Hello,

We build drilling and assembly fixtures, and our operators still shut toggle clamps by hand all day. We want a family of four air-powered toggle clamps, about 6,000 of each a year, priced for the middle of the market.

A is a push-pull clamp that drives a plunger forward at least 25 mm and holds 3.8 kN. B, C and D hold work down with an arm that swings up at least 80 degrees. B is the long one, C the small one, and D bolts to the side of a fixture. They hold 2.2, 0.9 and 2.2 kN with the pad at its innermost setting. The pad must reach 75, 20 and 50 mm past the mounting.

Shut, A may be 400 mm long, B 380 and C 230, and D may be 240 mm high. The four together may weigh 5.5 kg. A, B and C stand on flat plates, so nothing may dip below the mounting face.

Our clearance holes for the bolts, across by along, are:
- A: M8, 41 x 37 mm
- B: M6, 33 x 24 mm
- C: M5, 30 x 13 mm
- D: M6, 28 x 19 mm

The fixtures are up to 12 mm thick under B and 18 mm under the others.

Shop air is 6 bar and never over 9, through G1/8 ports. A shut clamp must keep its grip if the air fails. Expect half a million strokes a year in oil mist. B swings a lot of arm, so it must arrive softly, and ordinary clip-on cylinder switches must be able to sense it.

The maker is a press and turning shop. It will not buy die-casting tools, and it assembles by hand at benches.

Regards

The designer's answer:

**1. What the holding forces ask of the linkage**

The work pushes the pad up, and the link just ahead of the arm's pivot holds the arm down. The link forces are:
- B: 2200 x 54 / 26 = 4.6 kN
- C: 900 x 48 / 16 = 2.7 kN
- D: 2200 x 51 / 27 = 4.2 kN
- A's links carry the full 3.8 kN.

A piston pushing B's arm directly at the link pin would need a bore of 98 mm at 6 bar. With the toggle, the piston only straightens the knee, and once it is shut the pins carry the load.

Further out, a pad may bear only the same moment about the arm's pivot. At the end of the slot that is 910 N on B and 1080 N on D.

**2. One bore for all four**

A 32 mm bore gives 483 N out and, with a 12 mm rod, 415 N back at 6 bar. A, C and D then share one front cap, one rear cap and one piston, at 18,000 of each a year.

The alternative for C is a 20 mm bore. It would push only 188 N, and C could hardly be forced past its rating. It loses because it needs its own caps, piston and seals. The price is a pressure limit on C (see the check).

**3. Where the cylinder pivots**

The rod eye follows the lever's arc. On B it moves about 25 mm across the stroke, so a fixed cylinder would need a slotted lever that wears. The cylinder therefore rocks.

A pivot at the tail is the usual choice, but the floor of B's bracket would grow from 50 to about 235 mm long. That is 185 x 54 x 3 mm of steel, or 0.24 kg. Pivoting on two M8 screws in the front cap keeps the bracket short.

The tail then swings down, and this sets the pivot heights of 62, 54 and 43 mm on A, B and C. B is the tightest: 54 - 134 sin 13.13° - 22.5 cos 13.13° leaves 1.6 mm over the fixture.

**4. Staying shut without air, and still opening**

Each knee passes its dead centre and lands on a stop. On the hold-downs the link's web lands on the arm; on A the crank lands on the body. The work then presses the knee on to its stop. The piston must pull it back under full load:

| | Moment holding it shut | Piston's moment at 6 bar |
|---|---|---|
| A | 3800 N x 0.9 mm = 3.4 N m | 415 N x 26.8 mm = 11.1 N m |
| B | 4570 N x 2.2 mm = 10.1 N m | 415 N x 55.6 mm = 23.1 N m |
| C | 2700 N x 1.5 mm = 4.1 N m | 415 N x 38 mm = 15.8 N m |
| D | 4160 N x 2.6 mm = 10.8 N m | 415 N x 49.8 mm = 20.7 N m |

The difference is there for friction in the pins. At the pressure limits given in the check, the piston still has 9.3, 15.4, 6.6 and 17.2 N m on A, B, C and D. With a friction of 0.1 in the greased pins, opening under full load takes about 8.1, 17.4, 7.7 and 17.9 N m: too much for B, C and D at those limits, but not at 6 bar. So only the closing air may be limited. D has the least to spare: at 6 bar it sticks from a friction of 0.1 x (20.7 - 10.8) / (17.9 - 10.8) = 0.14, or less once the seals' drag is counted, so its opening under full load must be tested, and its knee set less than 2.6 mm past centre if it sticks.

**5. Pivots for half a million strokes a year**

A rivet that is also the bearing either binds or rattles. Here each rivet is set tight on a hardened, ground bush, and the reamed plate turns on the bush. The bush's length, not the riveter, sets the side play at 0.25 to 0.29 mm a side. On B's arm the pressure is 4570 / (8 x 6) = 95 MPa. The rod pin is a screw clamping a similar sleeve, so the cylinder can be taken off.

**6. Arms and frames in sheet**

Each arm is one strip folded double, with two leaves at the pivots that open into a slot for the spindle. C's short arm has an eye instead. With the pad at the slot's end, B's arm sees 95 N m at the link pin. At 19 mm deep that would be 315 MPa beside the hole. A belly makes it 22.5 mm deep there and brings this to 250 MPa.

Arms, bases and levers are S355 in a cold-forming grade, because most bend radii are only 0.8 of the thickness. Edges and notches are estimated to pass 355 MPa locally, so these parts are case-hardened.

D hangs on a vertical face. Its base is two halves back to back, which step apart to take the arm. Its levers are bell cranks, so that an upright cylinder can drive them.

**7. A's plunger guide**

The plunger needs a bore, two lugs and a stop in one line. A sand casting in ductile iron gives all three without a die-casting tool. The bore guides the 15 mm plunger over 31 mm. The casting's four M8 bolts go on through the plate into the fixture and take the 3.8 kN; the welded posts carry only the cylinder.

**8. B's soft arrival and its switches**

B's moving arm is the longest, so its cylinder is cushioned at both ends. A sleeve on each side of the piston closes the main air way, and the rest leaves past an adjustable needle. This takes 45 mm square caps, 28 mm long, against 40 and 18 on the others. The longer piston carries a magnet for the switches. A, C and D open on to a polyurethane bumper.

**9. Making**

- Caps: 6061 aluminium, sawn from extruded square bar, turned, drilled and tapped. Every hole is reached from a flat face.
- Barrels: drawn 6063 tube, sawn and faced, with a 20° lead-in for the O-rings.
- Pistons and cushion sleeves: turned aluminium. Rods: C45, ground and chromed. A's plunger: C45, turned and ground. Tie rods: drawn wire with rolled threads.
- Arms, bases, levers, links and brackets: progressive dies, which 6,000 a year can carry. Pivot holes are reamed afterwards.
- Rivets, the cylinders' pivot bushes and sleeve nuts: cold headed. The linkages' bushes: C45, hardened and ground.
- Plate and posts: laser-cut S235, welded; the pivot holes are reamed in line after welding.
- Rubber tips: NBR, moulded on the spindle's head.
- Bought: screws, nuts, plain washers, O-rings, rod and cushion seals, bumpers, guide bands, wrapped bushes, magnet, port plugs and the locked regulators.
- There are no cables. Each cylinder takes two slack hoses: air at the rear port shuts the clamp, air at the front port opens it.

**10. Assembly and service**

1. Fit bush and seals in the front cap, and the bumper in the rear cap. B has cushion seals and needles in both caps instead of a bumper.
2. Pass the rod through the front cap spigot first, so that its eye never meets the seal.
3. Fit the piston and nut, barrel, rear cap and tie rods.
4. Rivet the linkage with a greased bush in every pivot.
5. Bolt the head to its bracket or plate. A thin socket reaches the rear bolts of B and C with the lever shut and the front ones with it open.
6. Hang the cylinder on its two screws, then fit the rod pin.
7. Fit the spindle or pressure bolt, with 13 mm of C's spindle standing over its arm and 19.5 mm of B's. Cycle the clamp, and test the lock with the air off.
8. Pack the clamp with its locked regulator.

For new seals, take out the rod pin (on B, C and D its sleeve too) and the two pivot screws; the cylinder comes away whole.

**11. Check against the brief**

- Holding forces: to be tested. Nominal stresses are below yield, but the notches depend on the hardening. At 3 mm thick, A's lugs would be at an estimated 230 MPa where the iron bears about 270 stroke after stroke, a thin margin for a part whose break would free the work. They are therefore 4 mm thick, for 230 x 3 / 4 = 173 MPa, and A's crank pivot has a longer rivet of its own.
- Working at 6 bar: missed as a free setting. Half a millimetre before it shuts, a hold-down makes an estimated 1.3 kN at its pad, and the force still grows from there, so a low spindle or a thick part can force a clamp past its rating, C worst. Regulators must be set to at most 5 bar on A and D, 4 on B and 2.5 on C. Above that, only careful spindle setting protects the clamp. Each clamp is therefore sold with a regulator locked at its limit, to go between its valve and its rear port and let the air back freely, so that 6 bar still opens the clamp; this adds to the price. The limits are estimates too: each must be tried on a part that is too thick, and the clamp's force measured, before its regulator is locked.
- 9 bar in the cylinder: met for the barrel; its hoop stress is 0.9 x 32 / (2 x 2) = 7 MPa, where 6063-T6 yields above 160. Not shown for the tie rods: the air puts 181 N / 14.2 mm² = 13 MPa on an M5 one, but tightening adds more, and its torque must be worked out before release. Tightness is to be tested.
- Grip without air: to be tested; the geometry holds it shut.
- Size when shut: met. A is 345 mm long, or 352 with its pressure bolt run out, B 335 with its pad fully out, C 199; D is 208 high. The limits are 400, 380, 230 and 240.
- Travel: met. Plunger 31 mm for 25; arms 95, 90 and 92° for 80.
- Reach: met, at 87, 23.5 and 56 mm for 75, 20 and 50.
- Nothing below the mounting face: met. With 7.5 mm of spindle over the arm, C's pad would hang 5 mm under the face. Our own bench sets 13 mm with the two nuts, which holds the pad 13 - 7.5 - 5 = 0.5 mm above it. B's pad, with 19.5 mm over the arm, stays 5.5 mm above. The cylinders' tails stay 8, 1.6 and about 3 mm above the face on A, B and C through the whole stroke.
- Bolt patterns and ports: met, at 41 x 37, 33 x 24, 30 x 13 and 28 x 19 mm, and G1/8.
- Fixture thickness: met. Under the thickest fixtures the bolts stand out 10.5, 7, 6.5 and 21 mm, for nuts 6.8, 5.2, 4.7 and 5.2 mm high; the nuts under the fixture are the customer's.
- Mass: 4.6 kg for the four by estimate, of 5.5 allowed, without the regulators in their hoses; to be weighed.
- Soft arrival, switches on B and half a million strokes a year: to be tested. Fatigue at the notches must be worked out first, and the hardening set by it.
- Oil mist: not shown. The NBR seals and pads bear mineral oil, but the customer must name the oil, and a trial must show whether it washes the grease from the pivots.
- Price: not costed; it must be before release, regulators included.
- Fingers under the pads: open. The model has no guard; the fixture must carry one, and the customer must be asked for it.

The regulators are packed loose with the clamps and are not in the model that follows. Until their limits have been tried, they hold up the release of all four.

design.py (build123d, millimetres) builds the pieces and their assembly, and ends with product, the parts list, where each made piece names the folder of its shop programs. Its other words: bodies: what moves as one, the first standing still; joins: how the copies of a body hold; joints: a tree, each at 0 in the pose drawn; flexible: thin and springy; stops: copies that meet at the end of a range; loops: pins that close a linkage; order: each copy with the way it comes from, and how far; show: about six seconds of the product at work; stands: false if it is held, hung or bolted down; mounted: what a wall, door or bench holds; yearly: how many are made in a year; spec: the ratings, loads, sizes and flows of such a product; drives: what moves each axis; tools: tool points with their payload. Part 1 of 2:

FILE: design.py
"""Four air-powered toggle clamps: A pushes a plunger; B, C and D hold work down with an arm.

Each clamp has a frame of its own: x toward the work, y along the pivots, z up from the mounting face (on D, along the cylinder from its pivot).
Points of the linkages are (x, z) in that frame.
"""
import math
from functools import cache
from types import SimpleNamespace as Sizes

from build123d import *


YEARLY = 6000  # of each size
BAR, MOST_BAR = 6, 9  # working and highest pressure

# ---------------------------------------------------------------- cylinders, all of 32 bore
BORE = 32
PUSH = math.pi / 4 * BORE**2 / 10  # newtons a bar
BARREL_D = 36
BARREL_LEAD = Sizes(length=2, angle=20)  # for the O-rings, ISO 3601-2
ROD_D = 11.94  # 12 f8 once chromed
ROD_SPIGOT_D, ROD_THREAD, ROD_THREAD_L = 7.95, 8, 9
ROD_END_BREAK = 0.8
ROD_LEAD = Sizes(d=11.2, length=1.2)  # the shoulder leads the rod into its seal
ROD_PIN_TO_END = 6.5
SPIGOT_D = 31.9
SPIGOT_GROOVE = Sizes(d=29, width=2.65, land=1.3)  # for a 29 x 2 O-ring
ROD_HOLE_D = 13
SEAL_GROOVE = Sizes(d=18, width=5, land=1.5)
ROD_BUSH = Sizes(bore=12, d=14, length=12, depth=8)  # its shoulder lies that deep under the boss
PORT = Sizes(d=9.728, pitch=0.907, drill=8.8, thread=7.5, depth=10, way=5)  # G1/8
AIR_WAY = Sizes(d=3, off=10.8)  # from the port to the barrel, past the rod bush
PIVOT_TAP = Sizes(d=8, pitch=1.25, drill=6.8, thread=10, depth=12)  # M8
CHAMBER_D = 18  # room for the piston nut and the cushion sleeves
SLIM = Sizes(square=40, length=18, corner=2, spigot=6, boss_d=25, boss=4, collar_d=28, collar=1.5, pitch=31, port_y=0, chamber=18,
             tie=5, tie_pitch=0.8, tie_d=4.5, tie_hole=5.5, tie_in=9, tie_thread=10, cushion=False)  # each tie rod is run home in the front cap, to the run-out of its thread
SC32 = Sizes(square=45, length=28, corner=2, spigot=8, boss_d=28, boss=13, collar_d=0, collar=0, pitch=33, port_y=-3.7, chamber=26,
             tie=6, tie_pitch=1, tie_d=5.4, tie_hole=6.2, tie_in=8, tie_thread=11, cushion=True)
TIE_TAP = Sizes(drill=4.2, thread=12)
SLEEVE_NUT = Sizes(d=9, length=14, seat=9.2, socket=6, socket_depth=4)
MOUTH_BREAK = 0.4
BUMPER = Sizes(d=25, depth=2, proud=1.5, press=0.2)  # in the rear cap of a cylinder without cushions
BUMPER_BEAD = Sizes(d=25.8, width=1, lead=0.3, groove_d=26, groove=1.1)  # snaps into an undercut at the floor of its seat
RELIEF = Sizes(d=26, depth=0.5)  # in a cushion cap, so that the piston never covers the bypass
# The closing sleeve traps air for the last 17 of B's stroke, from when the tip is 9 over the work; the opening sleeve for the last 8.
CUSHION = Sizes(d=16, closing=25, opening=12, lead=2, taper=0.7, groove_d=21, groove=4, land=2)
NEEDLE = Sizes(y=8.5, z=6.5, d=6, pitch=0.5, drill=5.5, top=25.5, thread_end=16.5, tap_end=15.5, drill_end=14.5,
               bore=4.8, body_d=4.7, body_end=10.5, groove_d=3.15, groove=1.3, groove_at=11.7, stem_d=3, stem_end=9.5,
               tip_d=1, tip=6, seat=8, way=2.5, way_end=2, bypass=2, bypass_at=9.2,
               socket=2.5, socket_depth=2.5, pilot_depth=3.3, nut_af=8, nut=2)  # heights from the cylinder's axis
NEEDLE.shuts = NEEDLE.tip + (NEEDLE.stem_end - NEEDLE.tip) * (NEEDLE.way - NEEDLE.tip_d) / (NEEDLE.stem_d - NEEDLE.tip_d) - NEEDLE.seat  # until its cone seats
NEEDLE_LEAD = Sizes(d=5.3, angle=30)  # leads the needle's O-ring into its bore
PISTON_D = 31.6
PISTON_RING = Sizes(d=26, cord=3.5, width=4.5, land=2.5)
WEAR_RING = Sizes(d=29, width=5, at=2)
MAGNET = Sizes(d=24, outside=30, width=5, at=10)
# The piston nut is drawn to 10 N m.
BORE_BREAK = 0.4  # on pistons and cushion sleeves: clears the radius at the root of the rod's shoulder
INNER_RING = Sizes(d=9.6, width=1.3, land=5)  # for an 8 x 1 O-ring, inside the piston's bore and well under that seat
SHORT_PISTON, LONG_PISTON = 16, 26

# ---------------------------------------------------------------- pivots and spindles
# Every pivot of the linkages turns on a hardened, ground and greased bush. Its rivet or screw is drawn tight on the bush, which so keeps the side play.
SIDE_PLAY = 0.25  # takes up sheet that is 0.2 over size
LEAF_GAP = 0.08  # between the two leaves of an arm
BUSH_PLAY = 0.12  # in its reamed hole, which is hardened and plated afterwards
SLEEVE_PROUD = 0.1  # a rod pin's sleeve stands out of each lever
SCREW_PLAY = 0.1
OVER_CENTRE = 4.5  # degrees by which a hold-down's knee passes the straight line; about 3 are left under load
PIVOT_BUSH = Sizes(hole=12, d=11.9, bore=8.4, flange_d=14, flange=3, length=5)  # 0.5 of side play at each bent cheek
POST_BUSH = Sizes(flange_d=16, flange=6.5, length=10.5)  # and at each welded post
PIVOT_SPACER = Sizes(d=14, length=4)
SPACER_BREAK = 0.3
WEB_ROOT_R = 0.5
RIVET_6 = Sizes(d=6, head_d=9.5, head=1.5, tail_d=9, tail=1.5, dimple_d=3.6, bush=8)
RIVET_5 = Sizes(d=5, head_d=8, head=1.3, tail_d=7.5, tail=1.3, dimple_d=3, bush=7)
LEVER_OVER_HEAD = 0.4  # a lever steps out by a rivet's head and this much
LEVER_HEEL = 6.5
FINGER = Sizes(w=4.5, flare=4.5, angle=20)  # B's guide fingers
# A stop tab stands 5.5 degrees past the open lever. That is 1.1 of C's piston travel, of which the pivots' play and the bumper's give under the swinging arm take 0.7.
STOP_TAB = Sizes(length=9, w=4.5, rise=30, r=1, beyond=5.5)
DIMPLE = Sizes(d=3, h=1.5)
WASHER = Sizes(t=1.5, r=0.8, inside=16.2, length=19, lip=14, height=5.5, hole=8.4)
# The tips are of 90 Shore A, with 2 of rubber over the corners of the bolt's head, and feet wide enough for under 10 MPa at the rating
TIP_8 = Sizes(bolt=8, bolt_l=55, foot_d=17, d=21, neck_d=14, belt=14, height=17, head_at=12)
TIP_6 = Sizes(bolt=6, bolt_l=45, foot_d=13, d=19, neck_d=12, belt=12, height=14.5, head_at=9)
BELLY_R = 7
BRACKET_T, BRACKET_R = 3, 2.5

# ---------------------------------------------------------------- the four clamps
# At 6 bar a piston pushes with 483 N and pulls with 415 N. Half a millimetre before it shuts, a hold-down makes about 1.3 kN of that at its spindle.
# holds: the newtons that a clamp bears when shut, on the plunger or at the root of the arm's slot.
# Further out an arm bears the same moment about its pivot: B 1080 N where its spindle stands, and 910 N at the end of its slot.
# Each clamp is packed with a regulator for the hose to its rear port, locked at 5 bar at most for A and D, 4 for B and 2.5 for C. The piston then stalls on a thick part or a low spindle before that rating is passed.
# With more pressure the spindle's setting alone limits the force: one turn past touch on B and D, three quarters on C, a sixth on A.
# stand: the cylinder's pivot over the floor, then its heading, rise and roll. trunnion: that pivot in the clamp's frame.
# t, r, link_r: sheet and inside bend radii. pin: the screw through the rod's eye. bolts, bolt_y: the four base bolts.
# A: the crank turns about (pivot, axis) from shut to open; rod_eye is measured from its knee. foot, rib, lug, pad and guide belong to the casting.
# Its lugs are 4 thick for 173 MPa: at 3 they would have 230, where the iron bears about 270 stroke after stroke. The rib leaves 1.7 to machine off beside each.
# B, C, D: the lever turns about pivot; the arm's pivot lies rise higher, its link pin tail further forward. lean: the lever's angle back from upright.
# arm_h, arm_r: the arm's depth, and its top edge over the pins. slot_root: the spindle's innermost place.
# spindle_top: the spindle's end over the pins. C's holds its pad 0.5 above the mounting face
# neck: where the arm's leaves part; on the long arms they do so gently, since each bend adds to the stress at the edge
# belly: the depth by which an arm swells under its link pin, where that begins and ends, and where it has run out
# joggles, slope: the levers' steps. web: the link's stop. foot, fold, ear, wall: the base. tab: where its stop tab begins. floor, nose, cheek: the bracket.
# waist, brow, throat: the rear and front edges of D's base behind its levers. They leave 25 of neck, which has 150 MPa at the rating, and 180 through the lever's hole
# The feet of B and C reach back to the fold, so that the front bolts have a long lever against the load
# Through its whole stroke each cylinder stays above the mounting face. A thin socket reaches the rear base bolts with the lever shut, the front ones with it open.
A = Sizes(name="A", holds=3800, cap=SLIM, barrel=93, piston=SHORT_PISTON, trunnion=(0, 62), plugs=1, stand=(-92.5, -46.5, 86, 134.5, 32, -16.5),
          axis=36, pivot=55, crank=22, link=39, rod_eye=(7, 28), shut=-1.5, open=96, t=3, rivet=RIVET_6, pin=RIVET_5, pin_l=20,
          pivot_l=25, plate=(-14, 121), plate_w=70, plate_t=6, post_w=26, post_t=8, post_top=11, post_r=8,
          bolts=(76, 113), bolt_y=20.5, bolt=8, bolt_l=40, foot=(66, 121), foot_w=56, foot_t=5.5,
          rib_w=18, lug_end=15, lug_t=4, rib_top=17, lug_r=8.5, pad_end=86, guide=(126, 157), guide_d=22.5, guide_end_d=20, draft=1.5,
          plunger_d=15, plunger_l=85, tongue=(-7, 9), tap=10, tap_l=25, press_l=30, bolt_out=13, fork=11,
          crank_t=6, crank_r=8, eye_r=6.5, link_w=15.5, link_out=7, link_flat=4.5)
B = Sizes(name="B", holds=2200, cap=SC32, barrel=92, piston=LONG_PISTON, trunnion=(0, 54), plugs=2, stand=(-24, 37, 65.2, 123.5, 18, 7.5),
          pivot=(86, 16), rise=28.5, tail=26, link=28, lean=31, open=95, t=3, r=2.4, link_r=1.6, rivet=RIVET_6, pin=RIVET_6, pin_l=30, flats=10,
          arm_h=19, arm_r=8.5, belly=(3.5, 22, 36, 43), slot=8.6, neck=39, neck_r=10, neck_slope=22, slot_root=54, arm_l=138, spindle=110, spindle_top=28, tip=TIP_8,
          link_w=14, web=12, web_top=21, lever_w=15, heel_r=4, joggles=(9, 44), slope=24, ear_r=7.5,
          foot=(-34, 15), foot_y=22, fold=(7, 30), guide=37, dimple=(-17, 24), tab=14, bolts=(-15, 9), bolt_y=16.5, bolt=6, bolt_l=25,
          floor=(-35, 15), nose=22, cheek_r=12, cheek_y=24, pivot_l=20)
C = Sizes(name="C", holds=900, cap=SLIM, barrel=64, piston=SHORT_PISTON, trunnion=(0, 43), plugs=2, stand=(25.5, 125, 96, 147, 90, 0),
          pivot=(61, 17), rise=18.5, tail=16, link=20, lean=None, open=90, t=2.5, r=2, link_r=1.35, rivet=RIVET_5, pin=RIVET_5, pin_l=25, flats=9,
          arm_h=12, arm_r=6, belly=(3.5, 13, 19, 32), slot=6.4, neck=40.5, neck_r=2, neck_slope=36, slot_root=48, arm_l=53.8, spindle=48, spindle_top=19, tip=TIP_6,
          link_w=10, web=10, web_top=14.5, lever_w=14, heel_r=6, joggles=(6.5, 28), slope=27, ear_r=5,
          foot=(-23, 7), foot_y=19.5, fold=(6, 23), guide=None, dimple=(-16, 22), tab=7.5, bolts=(-13, 0), bolt_y=15, bolt=5, bolt_l=30,
          floor=(-37, 7), nose=9, cheek_r=11, cheek_y=21.5, pivot_l=16)
D = Sizes(name="D", holds=2200, cap=SLIM, barrel=79, piston=SHORT_PISTON, trunnion=(0, 0), plugs=2, stand=(105.5, 36.5, 111, 109, 90, 0),
          pivot=(54, 27), rise=33, tail=27, link=28, lean=20, open=92, t=3, r=2.4, rivet=RIVET_6, pin=RIVET_6, pin_l=30, flats=0,
          arm_h=19, arm_r=8.5, belly=(2.5, 25, 35, 40.5), slot=8.6, neck=36, neck_r=10, neck_slope=22, slot_root=51, arm_l=111, spindle=55, spindle_top=28, tip=TIP_8,
          lever_w=16, rod_leg_w=14, heel_r=7, bell=43, bell_l=62, crotch_r=6, joggles=(6.5, 48), slope=24,
          ear_r=8, ear_step=41, ear_slope=45, waist=(42, 21), waist_r=15, brow=(63.5, 36), brow_r=10, throat_r=9,
          wall=69, foot=(-13, 19), foot_y=22.5, foot_r=3, heel=40, bolts=(-6.5, 12.5), bolt_y=14, bolt=6, bolt_l=45,
          floor=(-13, 19), cheek_end=17, cheek_r=10, cheek_y=25.5, pivot_l=20)
CLAMPS, HOLD_DOWNS = (A, B, C, D), (B, C, D)

# Standard fasteners by thread: across flats, bolt head, nut, thin nut, lock nut, socket head's diameter, key, pitch.
ISO = {5: Sizes(af=8, head=3.5, nut=4.7, thin=2.7, lock=6.2, cap_d=8.5, key=4, pitch=0.8),
       6: Sizes(af=10, head=4, nut=5.2, thin=3, lock=7, cap_d=10, key=5, pitch=1),
       8: Sizes(af=13, head=5.3, nut=6.8, thin=4, lock=9.5, cap_d=13, key=6, pitch=1.25),
       10: Sizes(af=16, head=6.4, nut=8.4, thin=5, lock=11.4, cap_d=16, key=8, pitch=1.5)}
M6_WASHER = Sizes(bore=6.4, d=12, t=1.6)
CLEARANCE = {5: 5.5, 6: 6.6, 8: 9}


# ================================================================ plane geometry of the linkages
def polar(start, length, angle):
    return start[0] + length * math.cos(math.radians(angle)), start[1] + length * math.sin(math.radians(angle))


def heading(a, b):
    return math.degrees(math.atan2(b[1] - a[1], b[0] - a[0]))


def knee(a, to_a, b, to_b, side):
    """The pin that lies to_a from a and to_b from b, to the left (1) or right (-1) of the line from a to b."""
    span = math.dist(a, b)
    return polar(a, to_a, heading(a, b) + side * math.degrees(math.acos((to_a**2 + span**2 - to_b**2) / (2 * to_a * span))))


def tangent(point, centre, radius, side):
    """Where a line from the point touches the circle."""
    return knee(centre, radius, point, math.sqrt(math.dist(point, centre) ** 2 - radius**2), side)


def hold_down_pose(u, lever):
    """Pins of a hold-down whose lever stands at that angle."""
    top = polar(u.pivot, u.lever_l, lever)
    eye = polar(u.pivot, u.bell_l, lever + u.bell) if u is D else top
    link_pin = knee(u.arm_pivot, u.tail, top, u.link, -1)
    return Sizes(lever=lever, top=top, eye=eye, link_pin=link_pin, arm=heading(u.arm_pivot, link_pin), link=heading(link_pin, top) % 360,
                 reach=math.dist(u.trunnion, eye), tilt=heading(u.trunnion, eye))


def push_pull_pose(crank):
    """Pins of clamp A with its crank at that angle over the plunger's axis."""
    pivot = (A.pivot, A.axis)
    crank_pin = polar(pivot, A.crank, crank)
    eye = polar(pivot, math.hypot(*A.crank_eye), crank + heading((0, 0), A.crank_eye))
    plunger_pin = (crank_pin[0] + math.sqrt(A.link**2 - (crank_pin[1] - A.axis) ** 2), A.axis)
    return Sizes(lever=crank, pivot=pivot, crank_pin=crank_pin, eye=eye, plunger_pin=plunger_pin, link=heading(crank_pin, plunger_pin),
                 reach=math.dist(A.trunnion, eye), tilt=heading(A.trunnion, eye))


A.crank_eye = (A.crank + A.rod_eye[0], A.rod_eye[1])
A.closed, A.opened = push_pull_pose(A.shut), push_pull_pose(A.open)
A.pose = A.closed
A.pad = A.closed.crank_pin[1] - A.crank_r - A.plate_t  # the crank lands here, just past centre
for u in HOLD_DOWNS:
    u.past = round(u.rise * math.tan(math.radians(OVER_CENTRE)), 1)  # shut, the link stands upright that far behind the lever pivot
    u.arm_pivot = (u.pivot[0] - u.past - u.tail, u.pivot[1] + u.rise)
    u.lever_l = math.hypot(u.past, u.rise + u.link)
    u.closed = hold_down_pose(u, heading((0, 0), (-u.past, u.rise + u.link)))
    u.opened = hold_down_pose(u, heading(u.pivot, knee(u.pivot, u.lever_l, polar(u.arm_pivot, u.tail, u.open), u.link, 1)))
    u.pose = u.closed if u.lean is None else hold_down_pose(u, 90 + u.lean)
for u in CLAMPS:
    u.inner = u.t + LEAF_GAP / 2 + SIDE_PLAY  # the plates next to the arm or crank begin here
    u.outer = u.inner + u.t + SIDE_PLAY  # and the lever plates here
    u.lever_step = u.rivet.head + LEVER_OVER_HEAD
    u.front_sleeve, u.rear_sleeve = (CUSHION.closing, CUSHION.opening) if u.cap.cushion else (0, 0)
    u.stroke = u.barrel - 2 * u.cap.spigot - u.piston - (0 if u.cap.cushion else BUMPER.proud)
    u.rod_l = u.opened.reach + u.cap.length / 2 + u.cap.spigot + u.stroke - u.front_sleeve  # from shoulder to pin: open, the piston rests on its bumper or rear cap
    u.rod_tail = u.front_sleeve + u.piston + u.rear_sleeve + ROD_THREAD_L
    u.tie_l = u.barrel + (2 * (u.cap.length - SLEEVE_NUT.length + u.cap.tie_in) if u.cap.cushion else u.cap.tie_in + u.cap.length + 5)
    assert u.stroke - (u.closed.reach - u.opened.reach) >= 1, f"clamp {u.name}: the toggle must reach its stop before the piston does"


# ================================================================ sketch helpers
LOW = (Align.CENTER, Align.CENTER, Align.MIN)
HIGH = (Align.CENTER, Align.CENTER, Align.MAX)


def outline(corners):
    """A closed outline through corners (x, y), or (x, y, radius) where they are rounded."""
    with BuildSketch(mode=Mode.PRIVATE) as sketch:
        turn = sum(a[0] * b[1] - a[1] * b[0] for a, b in zip(corners, [*corners[1:], corners[0]]))
        Polygon(*[c[:2] for c in (corners if turn > 0 else corners[::-1])], align=None)
        for x, y, *radius in corners:
            if radius:
                fillet(sketch.vertices().sort_by_distance((x, y, 0))[0], radius[0])
    return sketch.sketch


def strip(path, t, r):
    """A sheet of thickness t seen on edge: its middle runs along the path, its bends have the inside radius r, or the one that a point (x, y, radius) gives."""
    left, right = [], []
    for k, point in enumerate(path):
        inside = point[2] if len(point) > 2 else r
        come = heading(path[k - 1], point) if k else heading(point, path[1])
        turn = (heading(point, path[k + 1]) - come + 180) % 360 - 180 if k + 1 < len(path) else 0
        for edge, side in ((left, 1), (right, -1)):
            corner = polar(point, t / 2 / math.cos(math.radians(turn / 2)), come + turn / 2 + 90 * side)
            edge.append((*corner, inside if turn * side > 0 else inside + t) if abs(turn) > 0.01 else corner)
    return outline(right + left[::-1])


def joggle(start, y, step, t, r, angle):
    """The two corners of a step in a strip's path, whose first bend begins at start."""
    x = start + (r + t / 2) * math.tan(math.radians(angle / 2))
    return [(x, y), (x + abs(step) / math.tan(math.radians(angle)), y + step)]


def trimmed(faces, blank):
    """One side of a bent sheet, cut to its outline. Thickened, its edges stand square even where they cross a bend on the slant."""
    return (Compound(faces) & blank.part).faces()


def half_section(points):
    """The half section (radius, z) of a round piece."""
    return Plane.XZ * outline(points)


def turned(points):
    with BuildPart() as piece:
        revolve(half_section(points), Axis.Z)
    return piece.part


def ring_groove(d, outside, z, width):
    return half_section([(d / 2, z), (outside / 2, z), (outside / 2, z + width), (d / 2, z + width)])


# ================================================================ cylinder pieces: the axis is z, the rod points to +z, the ports to -x
def tie_points(cap):
    return [(x * cap.pitch / 2, y * cap.pitch / 2) for x in (1, -1) for y in (1, -1)]


def port_plane(cap, height=None):
    """The face that carries the port; its x runs along the cylinder's y, its y against the cylinder's z."""
    return Plane(origin=(-(height or cap.square / 2), 0, 0), x_dir=(0, 1, 0), z_dir=(-1, 0, 0))


def side_plane(y):
    return Plane(origin=(0, y, 0), x_dir=(1, 0, 0), z_dir=(0, math.copysign(1, y), 0))


def cap_mouth(cap, front):
    """The first steps of a cap's bore, from the spigot's face: (diameter, depth)."""
    def led_in(d, depth):
        return [(d + 2 * MOUTH_BREAK, depth), (d, depth + MOUTH_BREAK)]

    if cap.cushion:
        return [(RELIEF.d, 0), (RELIEF.d, RELIEF.depth), *led_in(CHAMBER_D, RELIEF.depth)]
    return led_in(ROD_BUSH.d, 0) if front else [*led_in(BUMPER.d, 0), (BUMPER.d, BUMPER.depth)]


def cylinder_cap(cap, front):
    """A cap with its spigot toward -z. The rear cap is turned over about x, so its port and needle change sides."""
    half, side = cap.length / 2, 1 if front else -1
    mouth, top = -half - cap.spigot, half + cap.boss
    with BuildPart() as body:
        with BuildSketch():
            RectangleRounded(cap.square, cap.square, cap.corner)
        extrude(amount=half, both=True)
        revolve(half_section([(0, -half), (0, mouth), (SPIGOT_D / 2 - 0.4, mouth), (SPIGOT_D / 2, mouth + 0.4), (SPIGOT_D / 2, -half)]), Axis.Z)
        revolve(ring_groove(SPIGOT_GROOVE.d, BORE, mouth + SPIGOT_GROOVE.land, SPIGOT_GROOVE.width), Axis.Z, mode=Mode.SUBTRACT)
        if cap.collar:
            with Locations((0, 0, half)):
                Cylinder(cap.collar_d / 2, cap.collar, align=LOW)
        if front:
            revolve(half_section([(0, half), (cap.boss_d / 2, half), (cap.boss_d / 2, top - 0.8), (cap.boss_d / 2 - 0.8, top), (0, top)]), Axis.Z)
            Cylinder(ROD_HOLE_D / 2, 4 * top, mode=Mode.SUBTRACT)
            with Locations((0, 0, mouth)):
                Cylinder(ROD_BUSH.d / 2, top - ROD_BUSH.depth - mouth, align=LOW, mode=Mode.SUBTRACT)
            revolve(ring_groove(0, SEAL_GROOVE.d, top - SEAL_GROOVE.land - SEAL_GROOVE.width, SEAL_GROOVE.width), Axis.Z, mode=Mode.SUBTRACT)
            with Locations(side_plane(cap.square / 2), side_plane(-cap.square / 2)):
                Cylinder(PIVOT_TAP.d / 2, PIVOT_TAP.thread, align=HIGH, mode=Mode.SUBTRACT)
                Cylinder(PIVOT_TAP.drill / 2, PIVOT_TAP.depth, align=HIGH, mode=Mode.SUBTRACT)
        chambered = cap.cushion or not front
        steps = [(d / 2, mouth + depth) for d, depth in cap_mouth(cap, front)]
        revolve(half_section([(0, mouth), *steps, (0, steps[-1][1])]), Axis.Z, mode=Mode.SUBTRACT)
        if not (front or cap.cushion):
            revolve(ring_groove(0, BUMPER_BEAD.groove_d, mouth + BUMPER.depth - BUMPER_BEAD.groove, BUMPER_BEAD.groove), Axis.Z, mode=Mode.SUBTRACT)
        if chambered:
            with Locations((0, 0, mouth)):
                Cylinder(CHAMBER_D / 2, cap.chamber, align=LOW, mode=Mode.SUBTRACT)
        with Locations(port_plane(cap)), Locations((side * cap.port_y, 0)):
            Cylinder(PORT.d / 2, PORT.thread, align=HIGH, mode=Mode.SUBTRACT)
            Cylinder(PORT.drill / 2, PORT.depth, align=HIGH, mode=Mode.SUBTRACT)
            if chambered:
                Cylinder(PORT.way / 2, cap.square / 2, align=HIGH, mode=Mode.SUBTRACT)
        if not chambered:
            with Locations((-AIR_WAY.off, 0, mouth)):
                Cylinder(AIR_WAY.d / 2, -mouth, align=LOW, mode=Mode.SUBTRACT)
        if cap.cushion:
            revolve(ring_groove(0, CUSHION.groove_d, mouth + CUSHION.land, CUSHION.groove), Axis.Z, mode=Mode.SUBTRACT)
            with Locations(port_plane(cap)), Locations((side * NEEDLE.y, NEEDLE.z)):
                for d, end in ((NEEDLE.d, NEEDLE.tap_end), (NEEDLE.drill, NEEDLE.drill_end), (NEEDLE.bore, NEEDLE.seat)):
                    Cylinder(d / 2, cap.square / 2 - end, align=HIGH, mode=Mode.SUBTRACT)
                Cylinder(NEEDLE.way / 2, cap.square / 2 - NEEDLE.way_end, align=HIGH, mode=Mode.SUBTRACT)
            with Locations(port_plane(cap, NEEDLE.drill_end)), Locations((side * NEEDLE.y, NEEDLE.z)):
                Cone(0, NEEDLE_LEAD.d / 2, NEEDLE_LEAD.d / 2 / math.tan(math.radians(NEEDLE_LEAD.angle)), align=HIGH, mode=Mode.SUBTRACT)
            with Locations((-NEEDLE.bypass_at, side * NEEDLE.y, mouth)):
                Cylinder(NEEDLE.bypass / 2, -NEEDLE.z - mouth, align=LOW, mode=Mode.SUBTRACT)
        with Locations(*[(x, y, half) for x, y in tie_points(cap)]):
            if cap.cushion:
                Cylinder(SLEEVE_NUT.seat / 2, SLEEVE_NUT.length, align=HIGH, mode=Mode.SUBTRACT)
            if chambered:
                Cylinder(cap.tie_hole / 2, cap.length, align=HIGH, mode=Mode.SUBTRACT)
        if not chambered:
            with Locations(*[(x, y, -half) for x, y in tie_points(cap)]):
                Cylinder(cap.tie / 2, TIE_TAP.thread, align=LOW, mode=Mode.SUBTRACT)
                Cylinder(TIE_TAP.drill / 2, cap.length, align=LOW, mode=Mode.SUBTRACT)
    return body.part


def make_front_cap():
    return cylinder_cap(SLIM, front=True)


def make_rear_cap():
    return cylinder_cap(SLIM, front=False)


def make_cushion_front_cap():
    return cylinder_cap(SC32, front=True)


def make_cushion_rear_cap():
    return cylinder_cap(SC32, front=False)


def make_barrel(u):
    lead, bore = BARREL_LEAD.length, BORE / 2
    mouth = bore + lead * math.tan(math.radians(BARREL_LEAD.angle))
    return turned([(mouth, 0), (BARREL_D / 2, 0), (BARREL_D / 2, u.barrel), (mouth, u.barrel), (bore, u.barrel - lead), (bore, lead)])


def make_tie_rod(u):
    """Drawn wire with a rolled thread at each end."""
    cap = u.cap
    with BuildPart() as rod:
        Cylinder(cap.tie_d / 2, u.tie_l, align=LOW)
        with Locations((0, 0, 0), (0, 0, u.tie_l - cap.tie_thread)):
            Cylinder(cap.tie / 2, cap.tie_thread, align=LOW)
    return rod.part


def make_sleeve_nut():
    with BuildPart() as nut:
        Cylinder(SLEEVE_NUT.d / 2, SLEEVE_NUT.length, align=LOW)
        chamfer(nut.edges().filter_by(GeomType.CIRCLE), SPACER_BREAK)
        Cylinder(SC32.tie / 2, SLEEVE_NUT.length, align=LOW, mode=Mode.SUBTRACT)
        with BuildSketch(Plane.XY.offset(SLEEVE_NUT.length)):
            RegularPolygon(SLEEVE_NUT.socket / 2 + 0.05, 6, major_radius=False)
        extrude(amount=-SLEEVE_NUT.socket_depth, mode=Mode.SUBTRACT)
    return nut.part


def piston_grooves(length):
    """(root diameter, z, width) of the grooves for wear ring, piston ring and, on the long piston, magnet."""
    grooves = [(WEAR_RING.d, WEAR_RING.at, WEAR_RING.width), (PISTON_RING.d, length - PISTON_RING.land - PISTON_RING.width, PISTON_RING.width)]
    return grooves + [(MAGNET.d, MAGNET.at, MAGNET.width)] * (length == LONG_PISTON)


def make_piston(length):
    with BuildPart() as piston:
        Cylinder(PISTON_D / 2, length, align=LOW)
        chamfer(piston.edges().filter_by(GeomType.CIRCLE), 0.4)
        for d, z, width in piston_grooves(length):
            revolve(ring_groove(d, BORE, z, width), Axis.Z, mode=Mode.SUBTRACT)
        Cylinder(ROD_THREAD / 2, length, align=LOW, mode=Mode.SUBTRACT)
        chamfer(piston.edges().group_by(Axis.Z)[-1].sort_by(SortBy.RADIUS)[0], BORE_BREAK)
        revolve(ring_groove(0, INNER_RING.d, length - INNER_RING.land - INNER_RING.width, INNER_RING.width), Axis.Z, mode=Mode.SUBTRACT)
    return piston.part


def rod_eye_d(u):
    """A's fork is clamped by its screw; the other rods turn on a sleeve."""
    return u.pin.d + SCREW_PLAY if u is A else u.pin.bush


def make_piston_rod(u):
    """The shoulder lies at z = 0. A's end is a fork, B's and C's a tongue; D's stays round."""
    end, thread_top = u.rod_l + ROD_PIN_TO_END, ROD_THREAD_L + 1 - u.rod_tail
    with BuildPart() as rod:
        revolve(half_section([(0, -u.rod_tail), (ROD_THREAD / 2 - 0.8, -u.rod_tail), (ROD_THREAD / 2, 0.8 - u.rod_tail), (ROD_THREAD / 2, thread_top),
                              (ROD_SPIGOT_D / 2, thread_top), (ROD_SPIGOT_D / 2, 0), (ROD_LEAD.d / 2, 0), (ROD_D / 2, ROD_LEAD.length), (ROD_D / 2, end), (0, end)]), Axis.Z)
        chamfer(rod.edges().filter_by(GeomType.CIRCLE).sort_by(Axis.Z)[-1], ROD_END_BREAK)
        if u is A:
            with Locations((0, 0, u.rod_l - A.fork)):
                Box(2 * ROD_D, 2 * A.inner, end, align=LOW, mode=Mode.SUBTRACT)
        elif u.flats:
            with BuildSketch(Plane.YZ):
                with Locations(*[(side * (u.t + ROD_D / 2), end) for side in (1, -1)]):
                    Rectangle(ROD_D, 2 * (ROD_PIN_TO_END + u.flats))
            extrude(amount=ROD_D, both=True, mode=Mode.SUBTRACT)
            with BuildSketch(Plane.XZ):
                with Locations((0, u.rod_l)):
                    Rectangle(2 * ROD_D, ROD_D, align=(Align.CENTER, Align.MIN))
                    Circle(ROD_PIN_TO_END, mode=Mode.SUBTRACT)
            extrude(amount=ROD_D, both=True, mode=Mode.SUBTRACT)
        with Locations(Plane.XZ), Locations((0, u.rod_l)):
            Cylinder(rod_eye_d(u) / 2, 2 * ROD_D, mode=Mode.SUBTRACT)
    return rod.part


def make_cushion_sleeve(length):
    r, bore = CUSHION.d / 2, ROD_THREAD / 2
    return turned([(bore, 0), (r, 0), (r, length - CUSHION.lead), (r - CUSHION.taper, length), (bore + BORE_BREAK, length), (bore, length - BORE_BREAK)])


def make_cushion_needle():
    """z is the height over the cylinder's axis."""
    n = NEEDLE
    with BuildPart() as needle:
        revolve(half_section([(0, n.tip), (n.tip_d / 2, n.tip), (n.stem_d / 2, n.stem_end), (n.stem_d / 2, n.body_end), (n.body_d / 2, n.body_end),
                              (n.body_d / 2, n.thread_end - 0.5), (n.d / 2, n.thread_end), (n.d / 2, n.top), (0, n.top)]), Axis.Z)
        revolve(ring_groove(n.groove_d, n.d, n.groove_at, n.groove), Axis.Z, mode=Mode.SUBTRACT)
        with BuildSketch(Plane.XY.offset(n.top)):
            RegularPolygon(n.socket / 2 + 0.02, 6, major_radius=False)
        extrude(amount=-n.socket_depth, mode=Mode.SUBTRACT)
        with Locations((0, 0, n.top)):
            Cylinder(n.socket / 2, n.pilot_depth, align=HIGH, mode=Mode.SUBTRACT)
    return needle.part


def bush_section(size):
    """A flanged bush: the flange stands on z = 0, the journal hangs under it."""
    bore, r = PIVOT_BUSH.bore / 2, PIVOT_BUSH.d / 2
    return [(bore, -size.length), (r - 0.3, -size.length), (r, 0.3 - size.length), (r, 0), (size.flange_d / 2, 0),
            (size.flange_d / 2, size.flange - 0.4), (size.flange_d / 2 - 0.4, size.flange), (bore, size.flange)]


def make_pivot_bush():
    return turned(bush_section(PIVOT_BUSH))


def make_post_bush():
    return turned(bush_section(POST_BUSH))


def make_spacer(bore, d, length):
    with BuildPart() as spacer:
        Cylinder(d / 2, length, align=LOW)
        chamfer(spacer.edges().filter_by(GeomType.CIRCLE), SPACER_BREAK)
        Cylinder(bore / 2, length, align=LOW, mode=Mode.SUBTRACT)
    return spacer.part


def make_pivot_spacer():
    return make_spacer(PIVOT_BUSH.bore, PIVOT_SPACER.d, PIVOT_SPACER.length)


# ================================================================ hold-down pieces: flat in xz, the pivots along y
def linkage_bush(size, length):
    """Bore, diameter and length of the bush for a rivet or screw of that size"""
    return size.d + SCREW_PLAY, size.bush - BUSH_PLAY, length


def rivet_bush(u, wide=False):
    """As long as the gap between the plates that its rivet holds."""
    return linkage_bush(u.rivet, 2 * (u.outer if wide else u.inner))


def pin_sleeve(u):
    """A's lies in the rod's fork; the others pass through rod and both levers, on B and C through the link too, so that no plate bears on the screw."""
    return linkage_bush(u.pin, 2 * (u.inner if u is A else u.outer + u.t + SLEEVE_PROUD))


def make_rivet_bush(u, wide=False):
    return make_spacer(*rivet_bush(u, wide))


def make_pin_sleeve(u):
    return make_spacer(*pin_sleeve(u))


def rivet_end(size, d, height):
    """From the rim of a head or a rolled tail to the middle of its dimple."""
    return [(d / 2, 0), (d / 2, height, 0.6 * abs(height)), (size.dimple_d / 2, height), (size.dimple_d / 2 - 0.6, 0), (0, 0)]


def rivet_grip(u, wide, lug=0):
    """Over both plates, or over two lugs of that thickness."""
    return 2 * ((u.outer if wide else u.inner) + (lug or u.t))


def make_rivet(u, wide=False, lug=0):
    """A pivot rivet as set: the head stands on z = 0, the shank has swollen into both plates, and the rolled tail draws them tight on the bush."""
    size, grip = u.rivet, rivet_grip(u, wide, lug)
    tail = [(r, z - grip, *corner) for r, z, *corner in rivet_end(size, size.tail_d, -size.tail)]
    return turned([(size.d / 2, 0), *rivet_end(size, size.head_d, size.head), *tail[::-1], (size.d / 2, -grip)])


def make_arm(u):
    """One strip folded double: two leaves at the pivots, opened to a slot for the spindle. The belly runs out where the lower washer or nut stops."""
    y, out, end = (LEAF_GAP + u.t) / 2, (u.slot + u.t) / 2, u.arm_l - u.t / 2
    step = [(*corner, u.neck_r) for corner in joggle(u.neck, y, out - y, u.t, u.neck_r, u.neck_slope)]
    leaf = [(-u.arm_h, y), *step, (end, out)]
    (depth, first, last, run_out), top, edge = u.belly, u.arm_r, u.arm_r - u.arm_h
    heel = tangent((first, edge - depth), (0, 0), u.arm_r, -1)
    with BuildPart(mode=Mode.PRIVATE) as bent:
        extrude(strip([(x, -y, *r) for x, y, *r in leaf] + leaf[::-1], u.t, max(u.r, (u.slot - u.t) / 2 - 0.1)), u.arm_h, both=True)
    with BuildPart(mode=Mode.PRIVATE) as blank:
        with BuildSketch(Plane.XZ):
            add(outline([heel, (first, edge - depth, BELLY_R), (last, edge - depth, BELLY_R), (run_out, edge, BELLY_R),
                         (u.arm_l + 1, edge), (u.arm_l + 1, top), (0, top)]))
            Circle(u.arm_r)
            with Locations((0, 0), (u.tail, 0)):
                Circle(u.rivet.bush / 2, mode=Mode.SUBTRACT)
        extrude(amount=u.arm_h, both=True)
    outside = [face for face in bent.faces() if face.normal_at().Y * face.center().Y > 0.01 or face.normal_at().X > 0.99]
    with BuildPart() as arm:
        thicken(trimmed(outside, blank), -u.t)
    return arm.part


def make_link(u):
    """A channel from the arm (origin) up to the lever. Shut, the lower end of its web stands on the arm: the toggle's stop."""
    y, x = u.inner + u.t / 2, u.web - u.t / 2
    with BuildPart() as link:
        extrude(strip([(-u.link_w, -y), (x, -y), (x, y), (-u.link_w, y)], u.t, u.link_r), 2 * u.link, both=True)
        with BuildSketch(Plane.XZ) as side:
            SlotCenterPoint((0, u.link / 2), (0, 0), u.link_w)
            Polygon((0, u.arm_r), (u.web + 1, u.arm_r), (u.web + 1, u.web_top), (0, u.web_top), align=None)
            fillet([side.vertices().sort_by_distance((u.link_w / 2, z, 0))[0] for z in (u.arm_r, u.web_top)], WEB_ROOT_R)
            Circle(u.rivet.d / 2, mode=Mode.SUBTRACT)
            with Locations((0, u.link)):
                Circle(u.pin.bush / 2 + u.t)
                Circle(u.pin.bush / 2, mode=Mode.SUBTRACT)
        extrude(amount=u.link, both=True, mode=Mode.INTERSECT)
    return link.part


def make_lever(u):
    """A lever plate from its pivot (origin) along x, stepped out in the middle to pass the rivet heads."""
    y, w = u.outer + u.t / 2, u.lever_w / 2
    steps = [*joggle(u.joggles[0], y, u.lever_step, u.t, u.r, u.slope), *joggle(u.joggles[1], y + u.lever_step, -u.lever_step, u.t, u.r, u.slope)]
    with BuildPart() as lever:
        extrude(strip([(-u.lever_w, y), *steps, (u.lever_l + u.lever_w, y)], u.t, u.r), u.lever_w, both=True)
        with BuildSketch(Plane.XZ):
            add(outline([(-LEVER_HEEL, -w, u.heel_r), (u.lever_l, -w), (u.lever_l, w), (-LEVER_HEEL, w, u.heel_r)]))
            Circle(u.rivet.d / 2, mode=Mode.SUBTRACT)
            with Locations((u.lever_l, 0)):
                Circle(w)
                Circle(u.pin.bush / 2, mode=Mode.SUBTRACT)
        extrude(amount=u.lever_l, both=True, mode=Mode.INTERSECT)
    return lever.part


def make_bell_lever_left():
    """D's lever: two legs from the pivot (origin), to the link at -bell / 2 and to the piston rod at +bell / 2."""
    t, r, half = D.t, D.r, D.bell / 2
    high = D.outer + D.lever_step + t / 2
    ramp = joggle(D.joggles[0], D.inner + t / 2, high - D.inner - t / 2, t, r, 45)
    root = D.joggles[1] - 2  # the legs' stepped ends begin here
    legs = ((-1, D.lever_w, D.lever_l, D.rivet.d), (1, D.rod_leg_w, D.bell_l, D.pin.bush))
    crotch = ((D.lever_w + D.rod_leg_w) / 4 / math.sin(math.radians(half)), (D.lever_w - D.rod_leg_w) / 4 / math.cos(math.radians(half)), D.crotch_r)
    edges = [[(-LEVER_HEEL, side * (w / 2 - LEVER_HEEL * math.sin(math.radians(half))) / math.cos(math.radians(half)), D.heel_r),
              *[polar(polar((0, 0), root, side * half), w / 2, side * (half + turn)) for turn in (90, -90)]] for side, w, *_ in legs]
    with BuildPart(mode=Mode.PRIVATE) as bent:
        extrude(strip([(-D.lever_w, D.inner + t / 2), *ramp, (2 * root, high)], t, r), root, both=True)
    with BuildPart(mode=Mode.PRIVATE) as blank:
        with BuildSketch(Plane.XZ):
            add(outline([*edges[0], crotch, *edges[1][::-1]]))
            Circle(D.rivet.d / 2, mode=Mode.SUBTRACT)
        extrude(amount=root, both=True)
    with BuildPart() as lever:
        thicken(trimmed([face for face in bent.faces() if face.normal_at().Y < -0.1], blank), -t)
        for side, w, length, hole in legs:
            with BuildPart(mode=Mode.PRIVATE) as end:
                step = joggle(D.joggles[1], high, -D.lever_step, t, r, D.slope)
                extrude(strip([(root, high), *step, (length + w, high - D.lever_step)], t, r), w, both=True)
                with BuildSketch(Plane.XZ):
                    SlotCenterPoint((length / 2, 0), (0, 0), w)
                    with Locations((length, 0)):
                        Circle(hole / 2, mode=Mode.SUBTRACT)
                extrude(amount=root, both=True, mode=Mode.INTERSECT)
            add(end.part, rotation=(0, -side * half, 0))
    return lever.part


def make_bell_lever_right():
    with BuildPart() as lever:
        add(mirror(make_bell_lever_left(), Plane.XZ, mode=Mode.PRIVATE))
    return lever.part


def make_base(u):
    """One sheet, folded at the rear, with a foot bent out on each side. The origin lies under the lever pivot."""
    t, y = u.t, u.inner + u.t / 2
    lever, ear = (0, u.pivot[1] - BRACKET_T), (u.arm_pivot[0] - u.pivot[0], u.arm_pivot[1] - BRACKET_T)
    (rear, front), back = u.foot, ear[0] - u.ear_r
    saddle = (ear[0] + 2 * u.ear_r, ear[1] - u.link_w / 2 - 2)
    fold = back - 2.5 - u.r - t / 2
    finger, bend = u.link_w / 2 + 0.5, (u.guide or 0) - 1
    nose = [(front, saddle[1], 3)]
    if u.guide:  # the front edge draws back under the place where the arm's leaves part
        nose = [(front, lever[1], 8), (finger + FINGER.w, lever[1] + 2 * u.ear_r, 8), (finger + FINGER.w, bend), (finger, bend), (finger, saddle[1], 3)]
    with BuildPart() as base:
        extrude(Plane.YZ * strip([(u.foot_y, t / 2), (y, t / 2), (y, 2 * ear[1])], t, u.r), 3 * u.tail, both=True)
        with BuildSketch(Plane.XZ):
            add(outline([(rear, 0), (front, 0), *nose, (*saddle, 4), tangent(saddle, ear, u.ear_r, 1), (back, ear[1]), (back, u.fold[1], 1.5),
                         (back - 2, u.fold[1]), (back - 2, u.fold[0]), (rear, u.fold[0], 1.2)]))
            with Locations(ear):
                Circle(u.ear_r)
            for centre, d in ((ear, u.rivet.d), (lever, u.rivet.bush)):
                with Locations(centre):
                    Circle(d / 2, mode=Mode.SUBTRACT)
        extrude(amount=2 * u.foot_y, both=True, mode=Mode.INTERSECT)
        fillet(base.edges().filter_by(Axis.Z).group_by(Axis.Y)[-1], 3)
        if u.guide:  # two flared fingers catch the arm as it comes down
            tip = polar((y, u.guide), FINGER.flare, 90 - FINGER.angle)
            extrude(Plane.YZ.offset(finger) * strip([(y, bend), (y, u.guide), tip], t, u.r), FINGER.w)
        # A lanced tab keeps the lever from its dead centre with the rod when it is pushed by hand. In work the piston stops first, and the lever stays clear of it.
        tab, way = STOP_TAB, u.opened.lever + STOP_TAB.beyond
        x, z = polar(polar(lever, u.tab, way), (u.lever_w + tab.w) / 2, way + 90)
        along = Vector(*polar((0, 0), 1, way))
        side_on = Plane(origin=(x, y, z), x_dir=(along.X, 0, along.Y), z_dir=(-along.Y, 0, along.X))
        extrude(side_on * outline([(-1, -t), (tab.length, -t), (tab.length, t), (-1, t)]), tab.w / 2, both=True, mode=Mode.SUBTRACT)
        extrude(side_on * strip([(-1, 0), (0, 0), polar((0, 0), tab.length, tab.rise)], t, tab.r), tab.w / 2, both=True)
        with Locations(*[(x, u.bolt_y, t) for x in u.bolts]):
            Cylinder(CLEARANCE[u.bolt] / 2, t, align=HIGH, mode=Mode.SUBTRACT)
        for face, mode in ((u.inner, Mode.ADD), (u.inner + t, Mode.SUBTRACT)):
            with Locations(Plane.XZ.offset(-face)), Locations(u.dimple):
                Cone(DIMPLE.d / 2 + DIMPLE.h, DIMPLE.d / 2, DIMPLE.h, align=LOW, mode=mode)
        mirror(about=Plane.XZ)
        extrude(Plane.XY.offset(u.fold[0]) * strip([(back - 2, y), (fold, y), (fold, -y), (back - 2, -y)], t, u.r), u.fold[1] - u.fold[0])
    return base.part


def make_base_half_left():
    """D's base, in the clamp's frame: the halves stand back to back, and step apart under the arm to take it between their ears."""
    t, (low, high), ear, front = D.t, D.foot, D.arm_pivot, D.brow[0]
    step, web_top = joggle(D.ear_step, t / 2, D.inner, t, D.r, D.ear_slope), D.ear_step - t
    back_r = D.foot_r + t
    front_y = back_r - math.sqrt(back_r**2 - (front - D.wall + back_r) ** 2)  # the front edge lies just inside the foot's bend
    across_bend = Plane(origin=(front, front_y, high), x_dir=(1, 1, 0), z_dir=(1, -1, 0))
    with BuildPart(mode=Mode.PRIVATE) as bent:
        extrude(Plane.XY.offset(low) * strip([(0, t / 2), (D.wall - t / 2, t / 2), (D.wall - t / 2, D.foot_y)], t, D.foot_r), web_top - low)
        extrude(Plane.ZY * strip([(web_top, t / 2), *step, (ear[1] + 2 * D.ear_r, t / 2 + D.inner)], t, D.r), -D.wall)
    with BuildPart(mode=Mode.PRIVATE) as blank:
        with BuildSketch(Plane.XZ):
            add(outline([(D.heel, low, 3), (D.wall + 1, low), (D.wall + 1, high + D.throat_r), (front, high + D.throat_r), (*D.brow, D.brow_r),
                         tangent(D.brow, ear, D.ear_r, 1), tangent(D.waist, ear, D.ear_r, -1), (*D.waist, D.waist_r)]))
            with Locations(ear):
                Circle(D.ear_r)
        extrude(amount=2 * D.foot_y, both=True)
        # The throat: the web's front edge sweeps round the bend into the top of the foot.
        extrude(across_bend * outline([(0, 0, D.throat_r), (D.foot_y, 0), (D.foot_y, D.throat_r + 1), (0, D.throat_r + 1)]), D.foot_y, both=True, mode=Mode.SUBTRACT)
    back = [face for face in bent.faces() if face.normal_at().dot(across_bend.z_dir) > 0.1]
    with BuildPart() as half:
        thicken(trimmed(back, blank), -t)
        fillet(half.edges().filter_by(Axis.X).group_by(Axis.Y)[-1], 3)
        with Locations(Plane.YZ.offset(D.wall)), Locations(*[(D.bolt_y, z) for z in D.bolts]):
            Cylinder(CLEARANCE[D.bolt] / 2, t, align=HIGH, mode=Mode.SUBTRACT)
        for centre, d in ((ear, D.rivet.d), (D.pivot, D.rivet.bush)):
            with Locations(Plane.XZ), Locations(centre):
                Cylinder(d / 2, D.foot_y, mode=Mode.SUBTRACT)
    return half.part


def make_base_half_right():
    with BuildPart() as half:
        add(mirror(make_base_half_left(), Plane.XZ, mode=Mode.PRIVATE))
    return half.part


def bracket_holes(u):
    """The tapped holes in a bracket's floor."""
    return [(x + (0 if u is D else u.pivot[0]), side * u.bolt_y) for x in u.bolts for side in (1, -1)]


def bracket_pivot(u):
    return (0, D.wall + BRACKET_T) if u is D else u.trunnion


def make_bracket(u):
    """A channel with its floor on z = 0, whose cheeks carry the cylinder. D's stands on edge in the clamp."""
    t, y, bend = BRACKET_T, u.cheek_y + BRACKET_T / 2, BRACKET_T + BRACKET_R + 0.5
    pivot = bracket_pivot(u)
    with BuildPart() as bracket:
        extrude(Plane.YZ * strip([(-y, 2 * pivot[1]), (-y, t / 2), (y, t / 2), (y, 2 * pivot[1])], t, BRACKET_R), 200, both=True)
        with BuildSketch(Plane.XZ):
            if u is D:
                (low, high), end = D.floor, pivot[1] + D.cheek_end
                add(outline([(low, 0), (high, 0), (high, end, D.cheek_r), (low, end, D.cheek_r)]))
            else:
                rear, front = (u.pivot[0] + x for x in u.floor)
                add(outline([(rear, 0), (front, 0), (front, u.nose, 2), tangent((front, u.nose), pivot, u.cheek_r, 1), tangent((rear, bend), pivot, u.cheek_r, -1), (rear, bend)]))
                with Locations(pivot):
                    Circle(u.cheek_r)
            with Locations(pivot):
                Circle(PIVOT_BUSH.hole / 2, mode=Mode.SUBTRACT)
        extrude(amount=2 * y, both=True, mode=Mode.INTERSECT)
        with Locations(*bracket_holes(u)):
            Cylinder(u.bolt / 2, t, align=LOW, mode=Mode.SUBTRACT)
    return bracket.part


def make_flanged_washer():
    """Its web stands on z = 0, its lips hang over the arm."""
    w = WASHER
    y, x = (w.inside + w.t) / 2, w.length / 2
    with BuildPart() as washer:
        extrude(Plane.YZ * strip([(-y, w.t - w.height), (-y, w.t / 2), (y, w.t / 2), (y, w.t - w.height)], w.t, w.r), x, both=True)
        with BuildSketch():
            Rectangle(w.lip, 2 * w.inside)
            Circle(x)
            Circle(w.hole / 2, mode=Mode.SUBTRACT)
        extrude(amount=w.height, both=True, mode=Mode.INTERSECT)
    return washer.part


def rubber_tip_section(tip):
    return [(0, 0), (tip.foot_d / 2, 0, 1), (tip.d / 2, tip.belt), (tip.neck_d / 2, tip.height), (0, tip.height)]


def spindle_bolt_place(tip):
    return Pos(0, 0, tip.head_at) * Rot(180, 0, 0)


def make_rubber_tip(tip):
    """Moulded round the head of the spindle bolt."""
    with BuildPart() as cap:
        revolve(half_section(rubber_tip_section(tip)), Axis.Z)
        add(spindle_bolt_place(tip) * make_hex_bolt(tip.bolt, tip.bolt_l), mode=Mode.SUBTRACT)
    return cap.part


# ================================================================ push-pull pieces
def guide_bolt_points():
    return [(x, side * A.bolt_y) for x in A.bolts for side in (1, -1)]


def make_plate():
    with BuildPart() as plate:
        with BuildSketch():
            with Locations((sum(A.plate) / 2, 0)):
                RectangleRounded(A.plate[1] - A.plate[0], A.plate_w, 1)
            with Locations(*guide_bolt_points()):
                Circle(A.bolt / 2, mode=Mode.SUBTRACT)
        extrude(amount=A.plate_t)
    return plate.part


def post_corners():
    x, top = A.post_w / 2, A.trunnion[1] - A.plate_t + A.post_top
    return [(-x, 0), (x, 0), (x, top, A.post_r), (-x, top, A.post_r)]


def make_post():
    with BuildPart() as post:
        with BuildSketch():
            add(outline(post_corners()))
            with Locations((0, A.trunnion[1] - A.plate_t)):
                Circle(PIVOT_BUSH.hole / 2, mode=Mode.SUBTRACT)
        extrude(amount=A.post_t)
    return post.part


FOOT_STOCK, SEAT_STOCK, SEAT_W = 2.2, 2.1, 20  # machining stock under the foot and under the bolt heads
LUG_ROOT = Sizes(r=10, end=20)  # the lugs' front edges sweep into the stop pad, and end that far before the pivot

def guide_casting():
    """The guide body as cast, parted on y = 0. Its foot, once machined, stands on z = 0, in the clamp's x."""
    axis, (rear, front), (start, end) = A.axis - A.plate_t, A.foot, A.guide
    lug, top, r = (A.pivot, axis), A.foot_t + SEAT_STOCK, A.guide_d / 2
    heel, toe, pad = (rear + 1.5, 1), (A.pivot + A.lug_end, A.pad + SEAT_STOCK), A.pad + SEAT_STOCK
    with BuildPart() as casting:
        with BuildSketch(Plane.XZ):
            Polygon((rear, -FOOT_STOCK), (front, -FOOT_STOCK), (front, top), (rear, top), align=None)
        extrude(amount=A.foot_w / 2, both=True, taper=1.1)
        fillet([e for side in (0, -1) for e in casting.edges().filter_by(Axis.Z).group_by(Axis.Y)[side]], 4)
        with BuildSketch(Plane.XZ):
            add(outline([heel, (front - 1.5, 1), (end - 6, axis - r + 2), (end - 6, axis), (start + 3, axis), (start + 3, A.rib_top), (A.pad_end + 6, A.rib_top),
                         (A.pad_end, pad), toe, tangent(toe, lug, A.lug_r, 1), tangent(heel, lug, A.lug_r, -1)]))
            with Locations(lug):
                Circle(A.lug_r)
        extrude(amount=A.rib_w / 2, both=True, taper=A.draft)
        fillet([e for e in casting.edges() if abs(abs(e.center().Y) - A.rib_w / 2) < 0.01 and abs(e.center().Z - top) < 0.5], 2.5)
        with BuildSketch(Plane.XY.offset(axis)) as barrel:
            with BuildLine():
                lip = [(x, A.guide_end_d / 2) for x in (start, end)]
                Polyline(lip[0], (start - 1, 0), (end + 1, 0), lip[1])
                ThreePointArc(lip[0], ((start + end) / 2, r), lip[1])
            make_face()
            fillet(barrel.vertices().group_by(Axis.Y)[-1], 1.5)
        revolve(axis=Axis((0, 0, axis), (1, 0, 0)))
    return casting.part


def make_guide_body():
    axis = A.axis - A.plate_t
    with BuildPart() as body:
        add(guide_casting())
        split(bisect_by=Plane.XY)
        with BuildSketch(Plane.XY.offset(A.pad)):
            Rectangle(A.pad_end + 6, A.foot_w, align=(Align.MIN, Align.CENTER))
            with Locations(*[(A.pivot, side * (A.inner + A.lug_t / 2)) for side in (1, -1)]):
                Rectangle(2 * LUG_ROOT.end, A.lug_t, mode=Mode.SUBTRACT)
        extrude(amount=axis, mode=Mode.SUBTRACT)
        with BuildSketch(Plane.XZ):
            with Locations((A.pivot + LUG_ROOT.end - LUG_ROOT.r, A.pad)):
                SlotOverall(3 * LUG_ROOT.r, 2 * LUG_ROOT.r, align=Align.MIN)
        extrude(amount=A.rib_w, both=True, mode=Mode.SUBTRACT)
        with Locations(*[(sum(A.foot) / 2, side * A.bolt_y, A.foot_t) for side in (1, -1)]):
            Box(A.foot[1] - A.foot[0] + 2, SEAT_W, A.foot_t, align=LOW, mode=Mode.SUBTRACT)
        with Locations(*[(x, y, A.foot_t) for x, y in guide_bolt_points()]):
            Cylinder(CLEARANCE[A.bolt] / 2, A.foot_t, align=HIGH, mode=Mode.SUBTRACT)
        with Locations(Plane.YZ.offset(A.guide[0] - 2)), Locations((0, axis)):
            Cylinder(A.plunger_d / 2, A.plunger_l, align=LOW, mode=Mode.SUBTRACT)
        with Locations(Plane.XZ), Locations((A.pivot, axis)):
            Cylinder(A.rivet.d / 2, A.foot_w, mode=Mode.SUBTRACT)
    return body.part


PLUNGER_PLAY, PLUNGER_CORE, PLUNGER_TAP_DEPTH = 0.06, 8.5, 28
PLUNGER_BREAK = 0.8


def make_plunger():
    """Its link pin lies at z = 0."""
    rear, shoulder = A.tongue
    with BuildPart() as plunger:
        with Locations((0, 0, rear)):
            Cylinder((A.plunger_d - PLUNGER_PLAY) / 2, A.plunger_l - rear, align=LOW)
        chamfer(plunger.edges().filter_by(GeomType.CIRCLE), PLUNGER_BREAK)
        with Locations(*[(0, side * (A.crank_t + A.plunger_d) / 2, shoulder) for side in (1, -1)]):
            Box(2 * A.plunger_d, A.plunger_d, A.plunger_l, align=HIGH, mode=Mode.SUBTRACT)
        with Locations(Plane.XZ):
            Cylinder(A.rivet.bush / 2, A.plunger_d, mode=Mode.SUBTRACT)
        with Locations((0, 0, A.plunger_l)):
            Cylinder(A.tap / 2, A.tap_l, align=HIGH, mode=Mode.SUBTRACT)
            Cylinder(PLUNGER_CORE / 2, PLUNGER_TAP_DEPTH, align=HIGH, mode=Mode.SUBTRACT)
    return plunger.part


def crank_holes():
    return [((0, 0), A.rivet.bush), ((A.crank, 0), A.rivet.bush), (A.crank_eye, A.pin.bush)]


def make_crank():
    """Flat in xy: the pivot at the origin, the knee on x, the piston rod's eye above it."""
    with BuildPart() as crank:
        with BuildSketch() as plate:
            SlotCenterPoint((A.crank / 2, 0), (0, 0), 2 * A.crank_r)
            SlotCenterPoint(tuple((a + b) / 2 for a, b in zip((A.crank, 0), A.crank_eye)), A.crank_eye, 2 * A.eye_r)
            for corner, radius in (((A.crank - A.eye_r, A.crank_r), 8), ((A.crank + A.crank_r, A.eye_r / 2), 10)):
                fillet(plate.vertices().sort_by_distance((*corner, 0))[0], radius)
            for centre, d in crank_holes():
                with Locations(centre):
                    Circle(d / 2, mode=Mode.SUBTRACT)
        extrude(amount=A.crank_t)
    return crank.part


def make_side_link():
    """From the crank's knee (origin) to the plunger, stepped out between its eyes."""
    t, r, y = A.t, 1.5 * A.t, A.inner + A.t / 2  # C45 wants that radius
    step = joggle(A.link_flat, y, A.link_out, t, r, 57)
    with BuildPart() as link:
        extrude(strip([(-A.link_w, y), *step, *[(A.link - x, out) for x, out in step[::-1]], (A.link + A.link_w, y)], t, r), A.link_w, both=True)
        with BuildSketch(Plane.XZ):
            SlotCenterPoint((A.link / 2, 0), (0, 0), A.link_w)
            with Locations((0, 0), (A.link, 0)):
                Circle(A.rivet.d / 2, mode=Mode.SUBTRACT)
        extrude(amount=A.link, both=True, mode=Mode.INTERSECT)
    return link.part


# ================================================================ bought parts
@cache
def hexagon(af, height):
    edge = 0.06 * af
    with BuildPart() as body:
        with BuildSketch():
            RegularPolygon(af / 2, 6, major_radius=False)
        extrude(amount=height)
        revolve(half_section([(0, 0), (af / 2 - 0.05, 0), (0.6 * af, edge * 1.3), (0.6 * af, height - edge * 1.3), (af / 2 - 0.05, height), (0, height)]), Axis.Z, mode=Mode.INTERSECT)
    return body.part


def shank(d, length):
    return half_section([(0, 0), (0, -length), (d / 2 - 0.6, -length), (d / 2, 0.6 - length), (d / 2, 0)])


def make_hex_bolt(d, length):
    with BuildPart() as bolt:
        add(hexagon(ISO[d].af, ISO[d].head))
        revolve(shank(d, length), Axis.Z)
    return bolt.part


def make_socket_screw(d, length):
    with BuildPart() as screw:
        Cylinder(ISO[d].cap_d / 2, d, align=LOW)
        chamfer(screw.edges().sort_by(Axis.Z)[-1], d / 10)
        revolve(shank(d, length), Axis.Z)
        with BuildSketch(Plane.XY.offset(d)):
            RegularPolygon(ISO[d].key / 2, 6, major_radius=False)
        extrude(amount=-0.55 * d, mode=Mode.SUBTRACT)
    return screw.part


def make_nut(d, thin=False, lock=False):
    size = ISO[d]
    with BuildPart() as nut:
        add(hexagon(size.af, size.thin if thin else size.nut))
        if lock:
            with Locations((0, 0, size.nut)):
                Cone(0.47 * size.af, 0.4 * size.af, size.lock - size.nut, align=LOW)
        Cylinder(d / 2, 3 * size.lock, mode=Mode.SUBTRACT)
    return nut.part


def make_ring(bore, d, width, gap=0):
    with BuildPart() as ring:
        Cylinder(d / 2, width, align=LOW)
        Cylinder(bore / 2, width, align=LOW, mode=Mode.SUBTRACT)
        if gap:
            with Locations((0, -d / 2, 0)):
                Box(gap, d, width, align=LOW, mode=Mode.SUBTRACT)
    return ring.part


def make_o_ring(bore, cord):
    with BuildPart() as ring:
        Torus((bore + cord) / 2, cord / 2)
    return ring.part


def make_rod_seal():
    """A cup whose lips face the barrel (-z), with a wiper lip outside; its heel lies on z = 0."""
    return turned([(6.1, 0), (5.8, 1.3), (6.3, 1.3), (6.45, 0), (8.95, 0), (9.25, -4.5), (8.3, -4.5), (7.5, -2), (6.7, -4.5), (5.7, -4.5)])


def make_cushion_seal():
    """A check seal whose lips face the barrel (-z); its heel lies on z = 0. Trapped air presses the inner lip on the sleeve, and must leave past the needle.
    Air from the port lifts that lip, and starts the whole piston off however the needle is set."""
    return turned([(8.8, 0), (10.45, 0), (10.75, -3.6), (10.1, -3.6), (9.4, -1.3), (8.3, -3.6), (7.8, -3.6)])


def make_bumper():
    """The face that the piston meets lies on z = 0; the bead is at the back."""
    bead, r, back = BUMPER_BEAD, (BUMPER.d + BUMPER.press) / 2, BUMPER.depth + BUMPER.proud
    return turned([(CHAMBER_D / 2, 0), (r, 0), (r, back - bead.width), (bead.d / 2, back - bead.width),
                   (bead.d / 2, back - bead.lead), (bead.d / 2 - bead.lead, back), (CHAMBER_D / 2, back)])


def make_port_plug():
    """A soft shipping plug, pushed into the G1/8 thread."""
    r = PORT.d / 2
    return turned([(0, -6), (r - 0.5, -6), (r, -5), (r, 0), (6.5, 0), (6.5, 1.5, 0.6), (3, 1.5), (3, -4.5), (0, -4.5)])


def make_needle_nut():
    with BuildPart() as nut:
        add(hexagon(NEEDLE.nut_af, NEEDLE.nut))
        Cylinder(NEEDLE.d / 2, NEEDLE.nut, align=LOW, mode=Mode.SUBTRACT)
    return nut.part


# ================================================================ where the copies sit, and how they go together
SEATS, BODIES = {}, {"frame": []}
JOINS, JOINTS, LOOPS, STOPS, DRIVES, TOOLS, ORDER, MOUNTED, FLOWS, LOADS, WORK = ([] for _ in range(11))
FLIP = Rot(180, 0, 0)
X, Y, Z = (1, 0, 0), (0, 1, 0), (0, 0, 1)
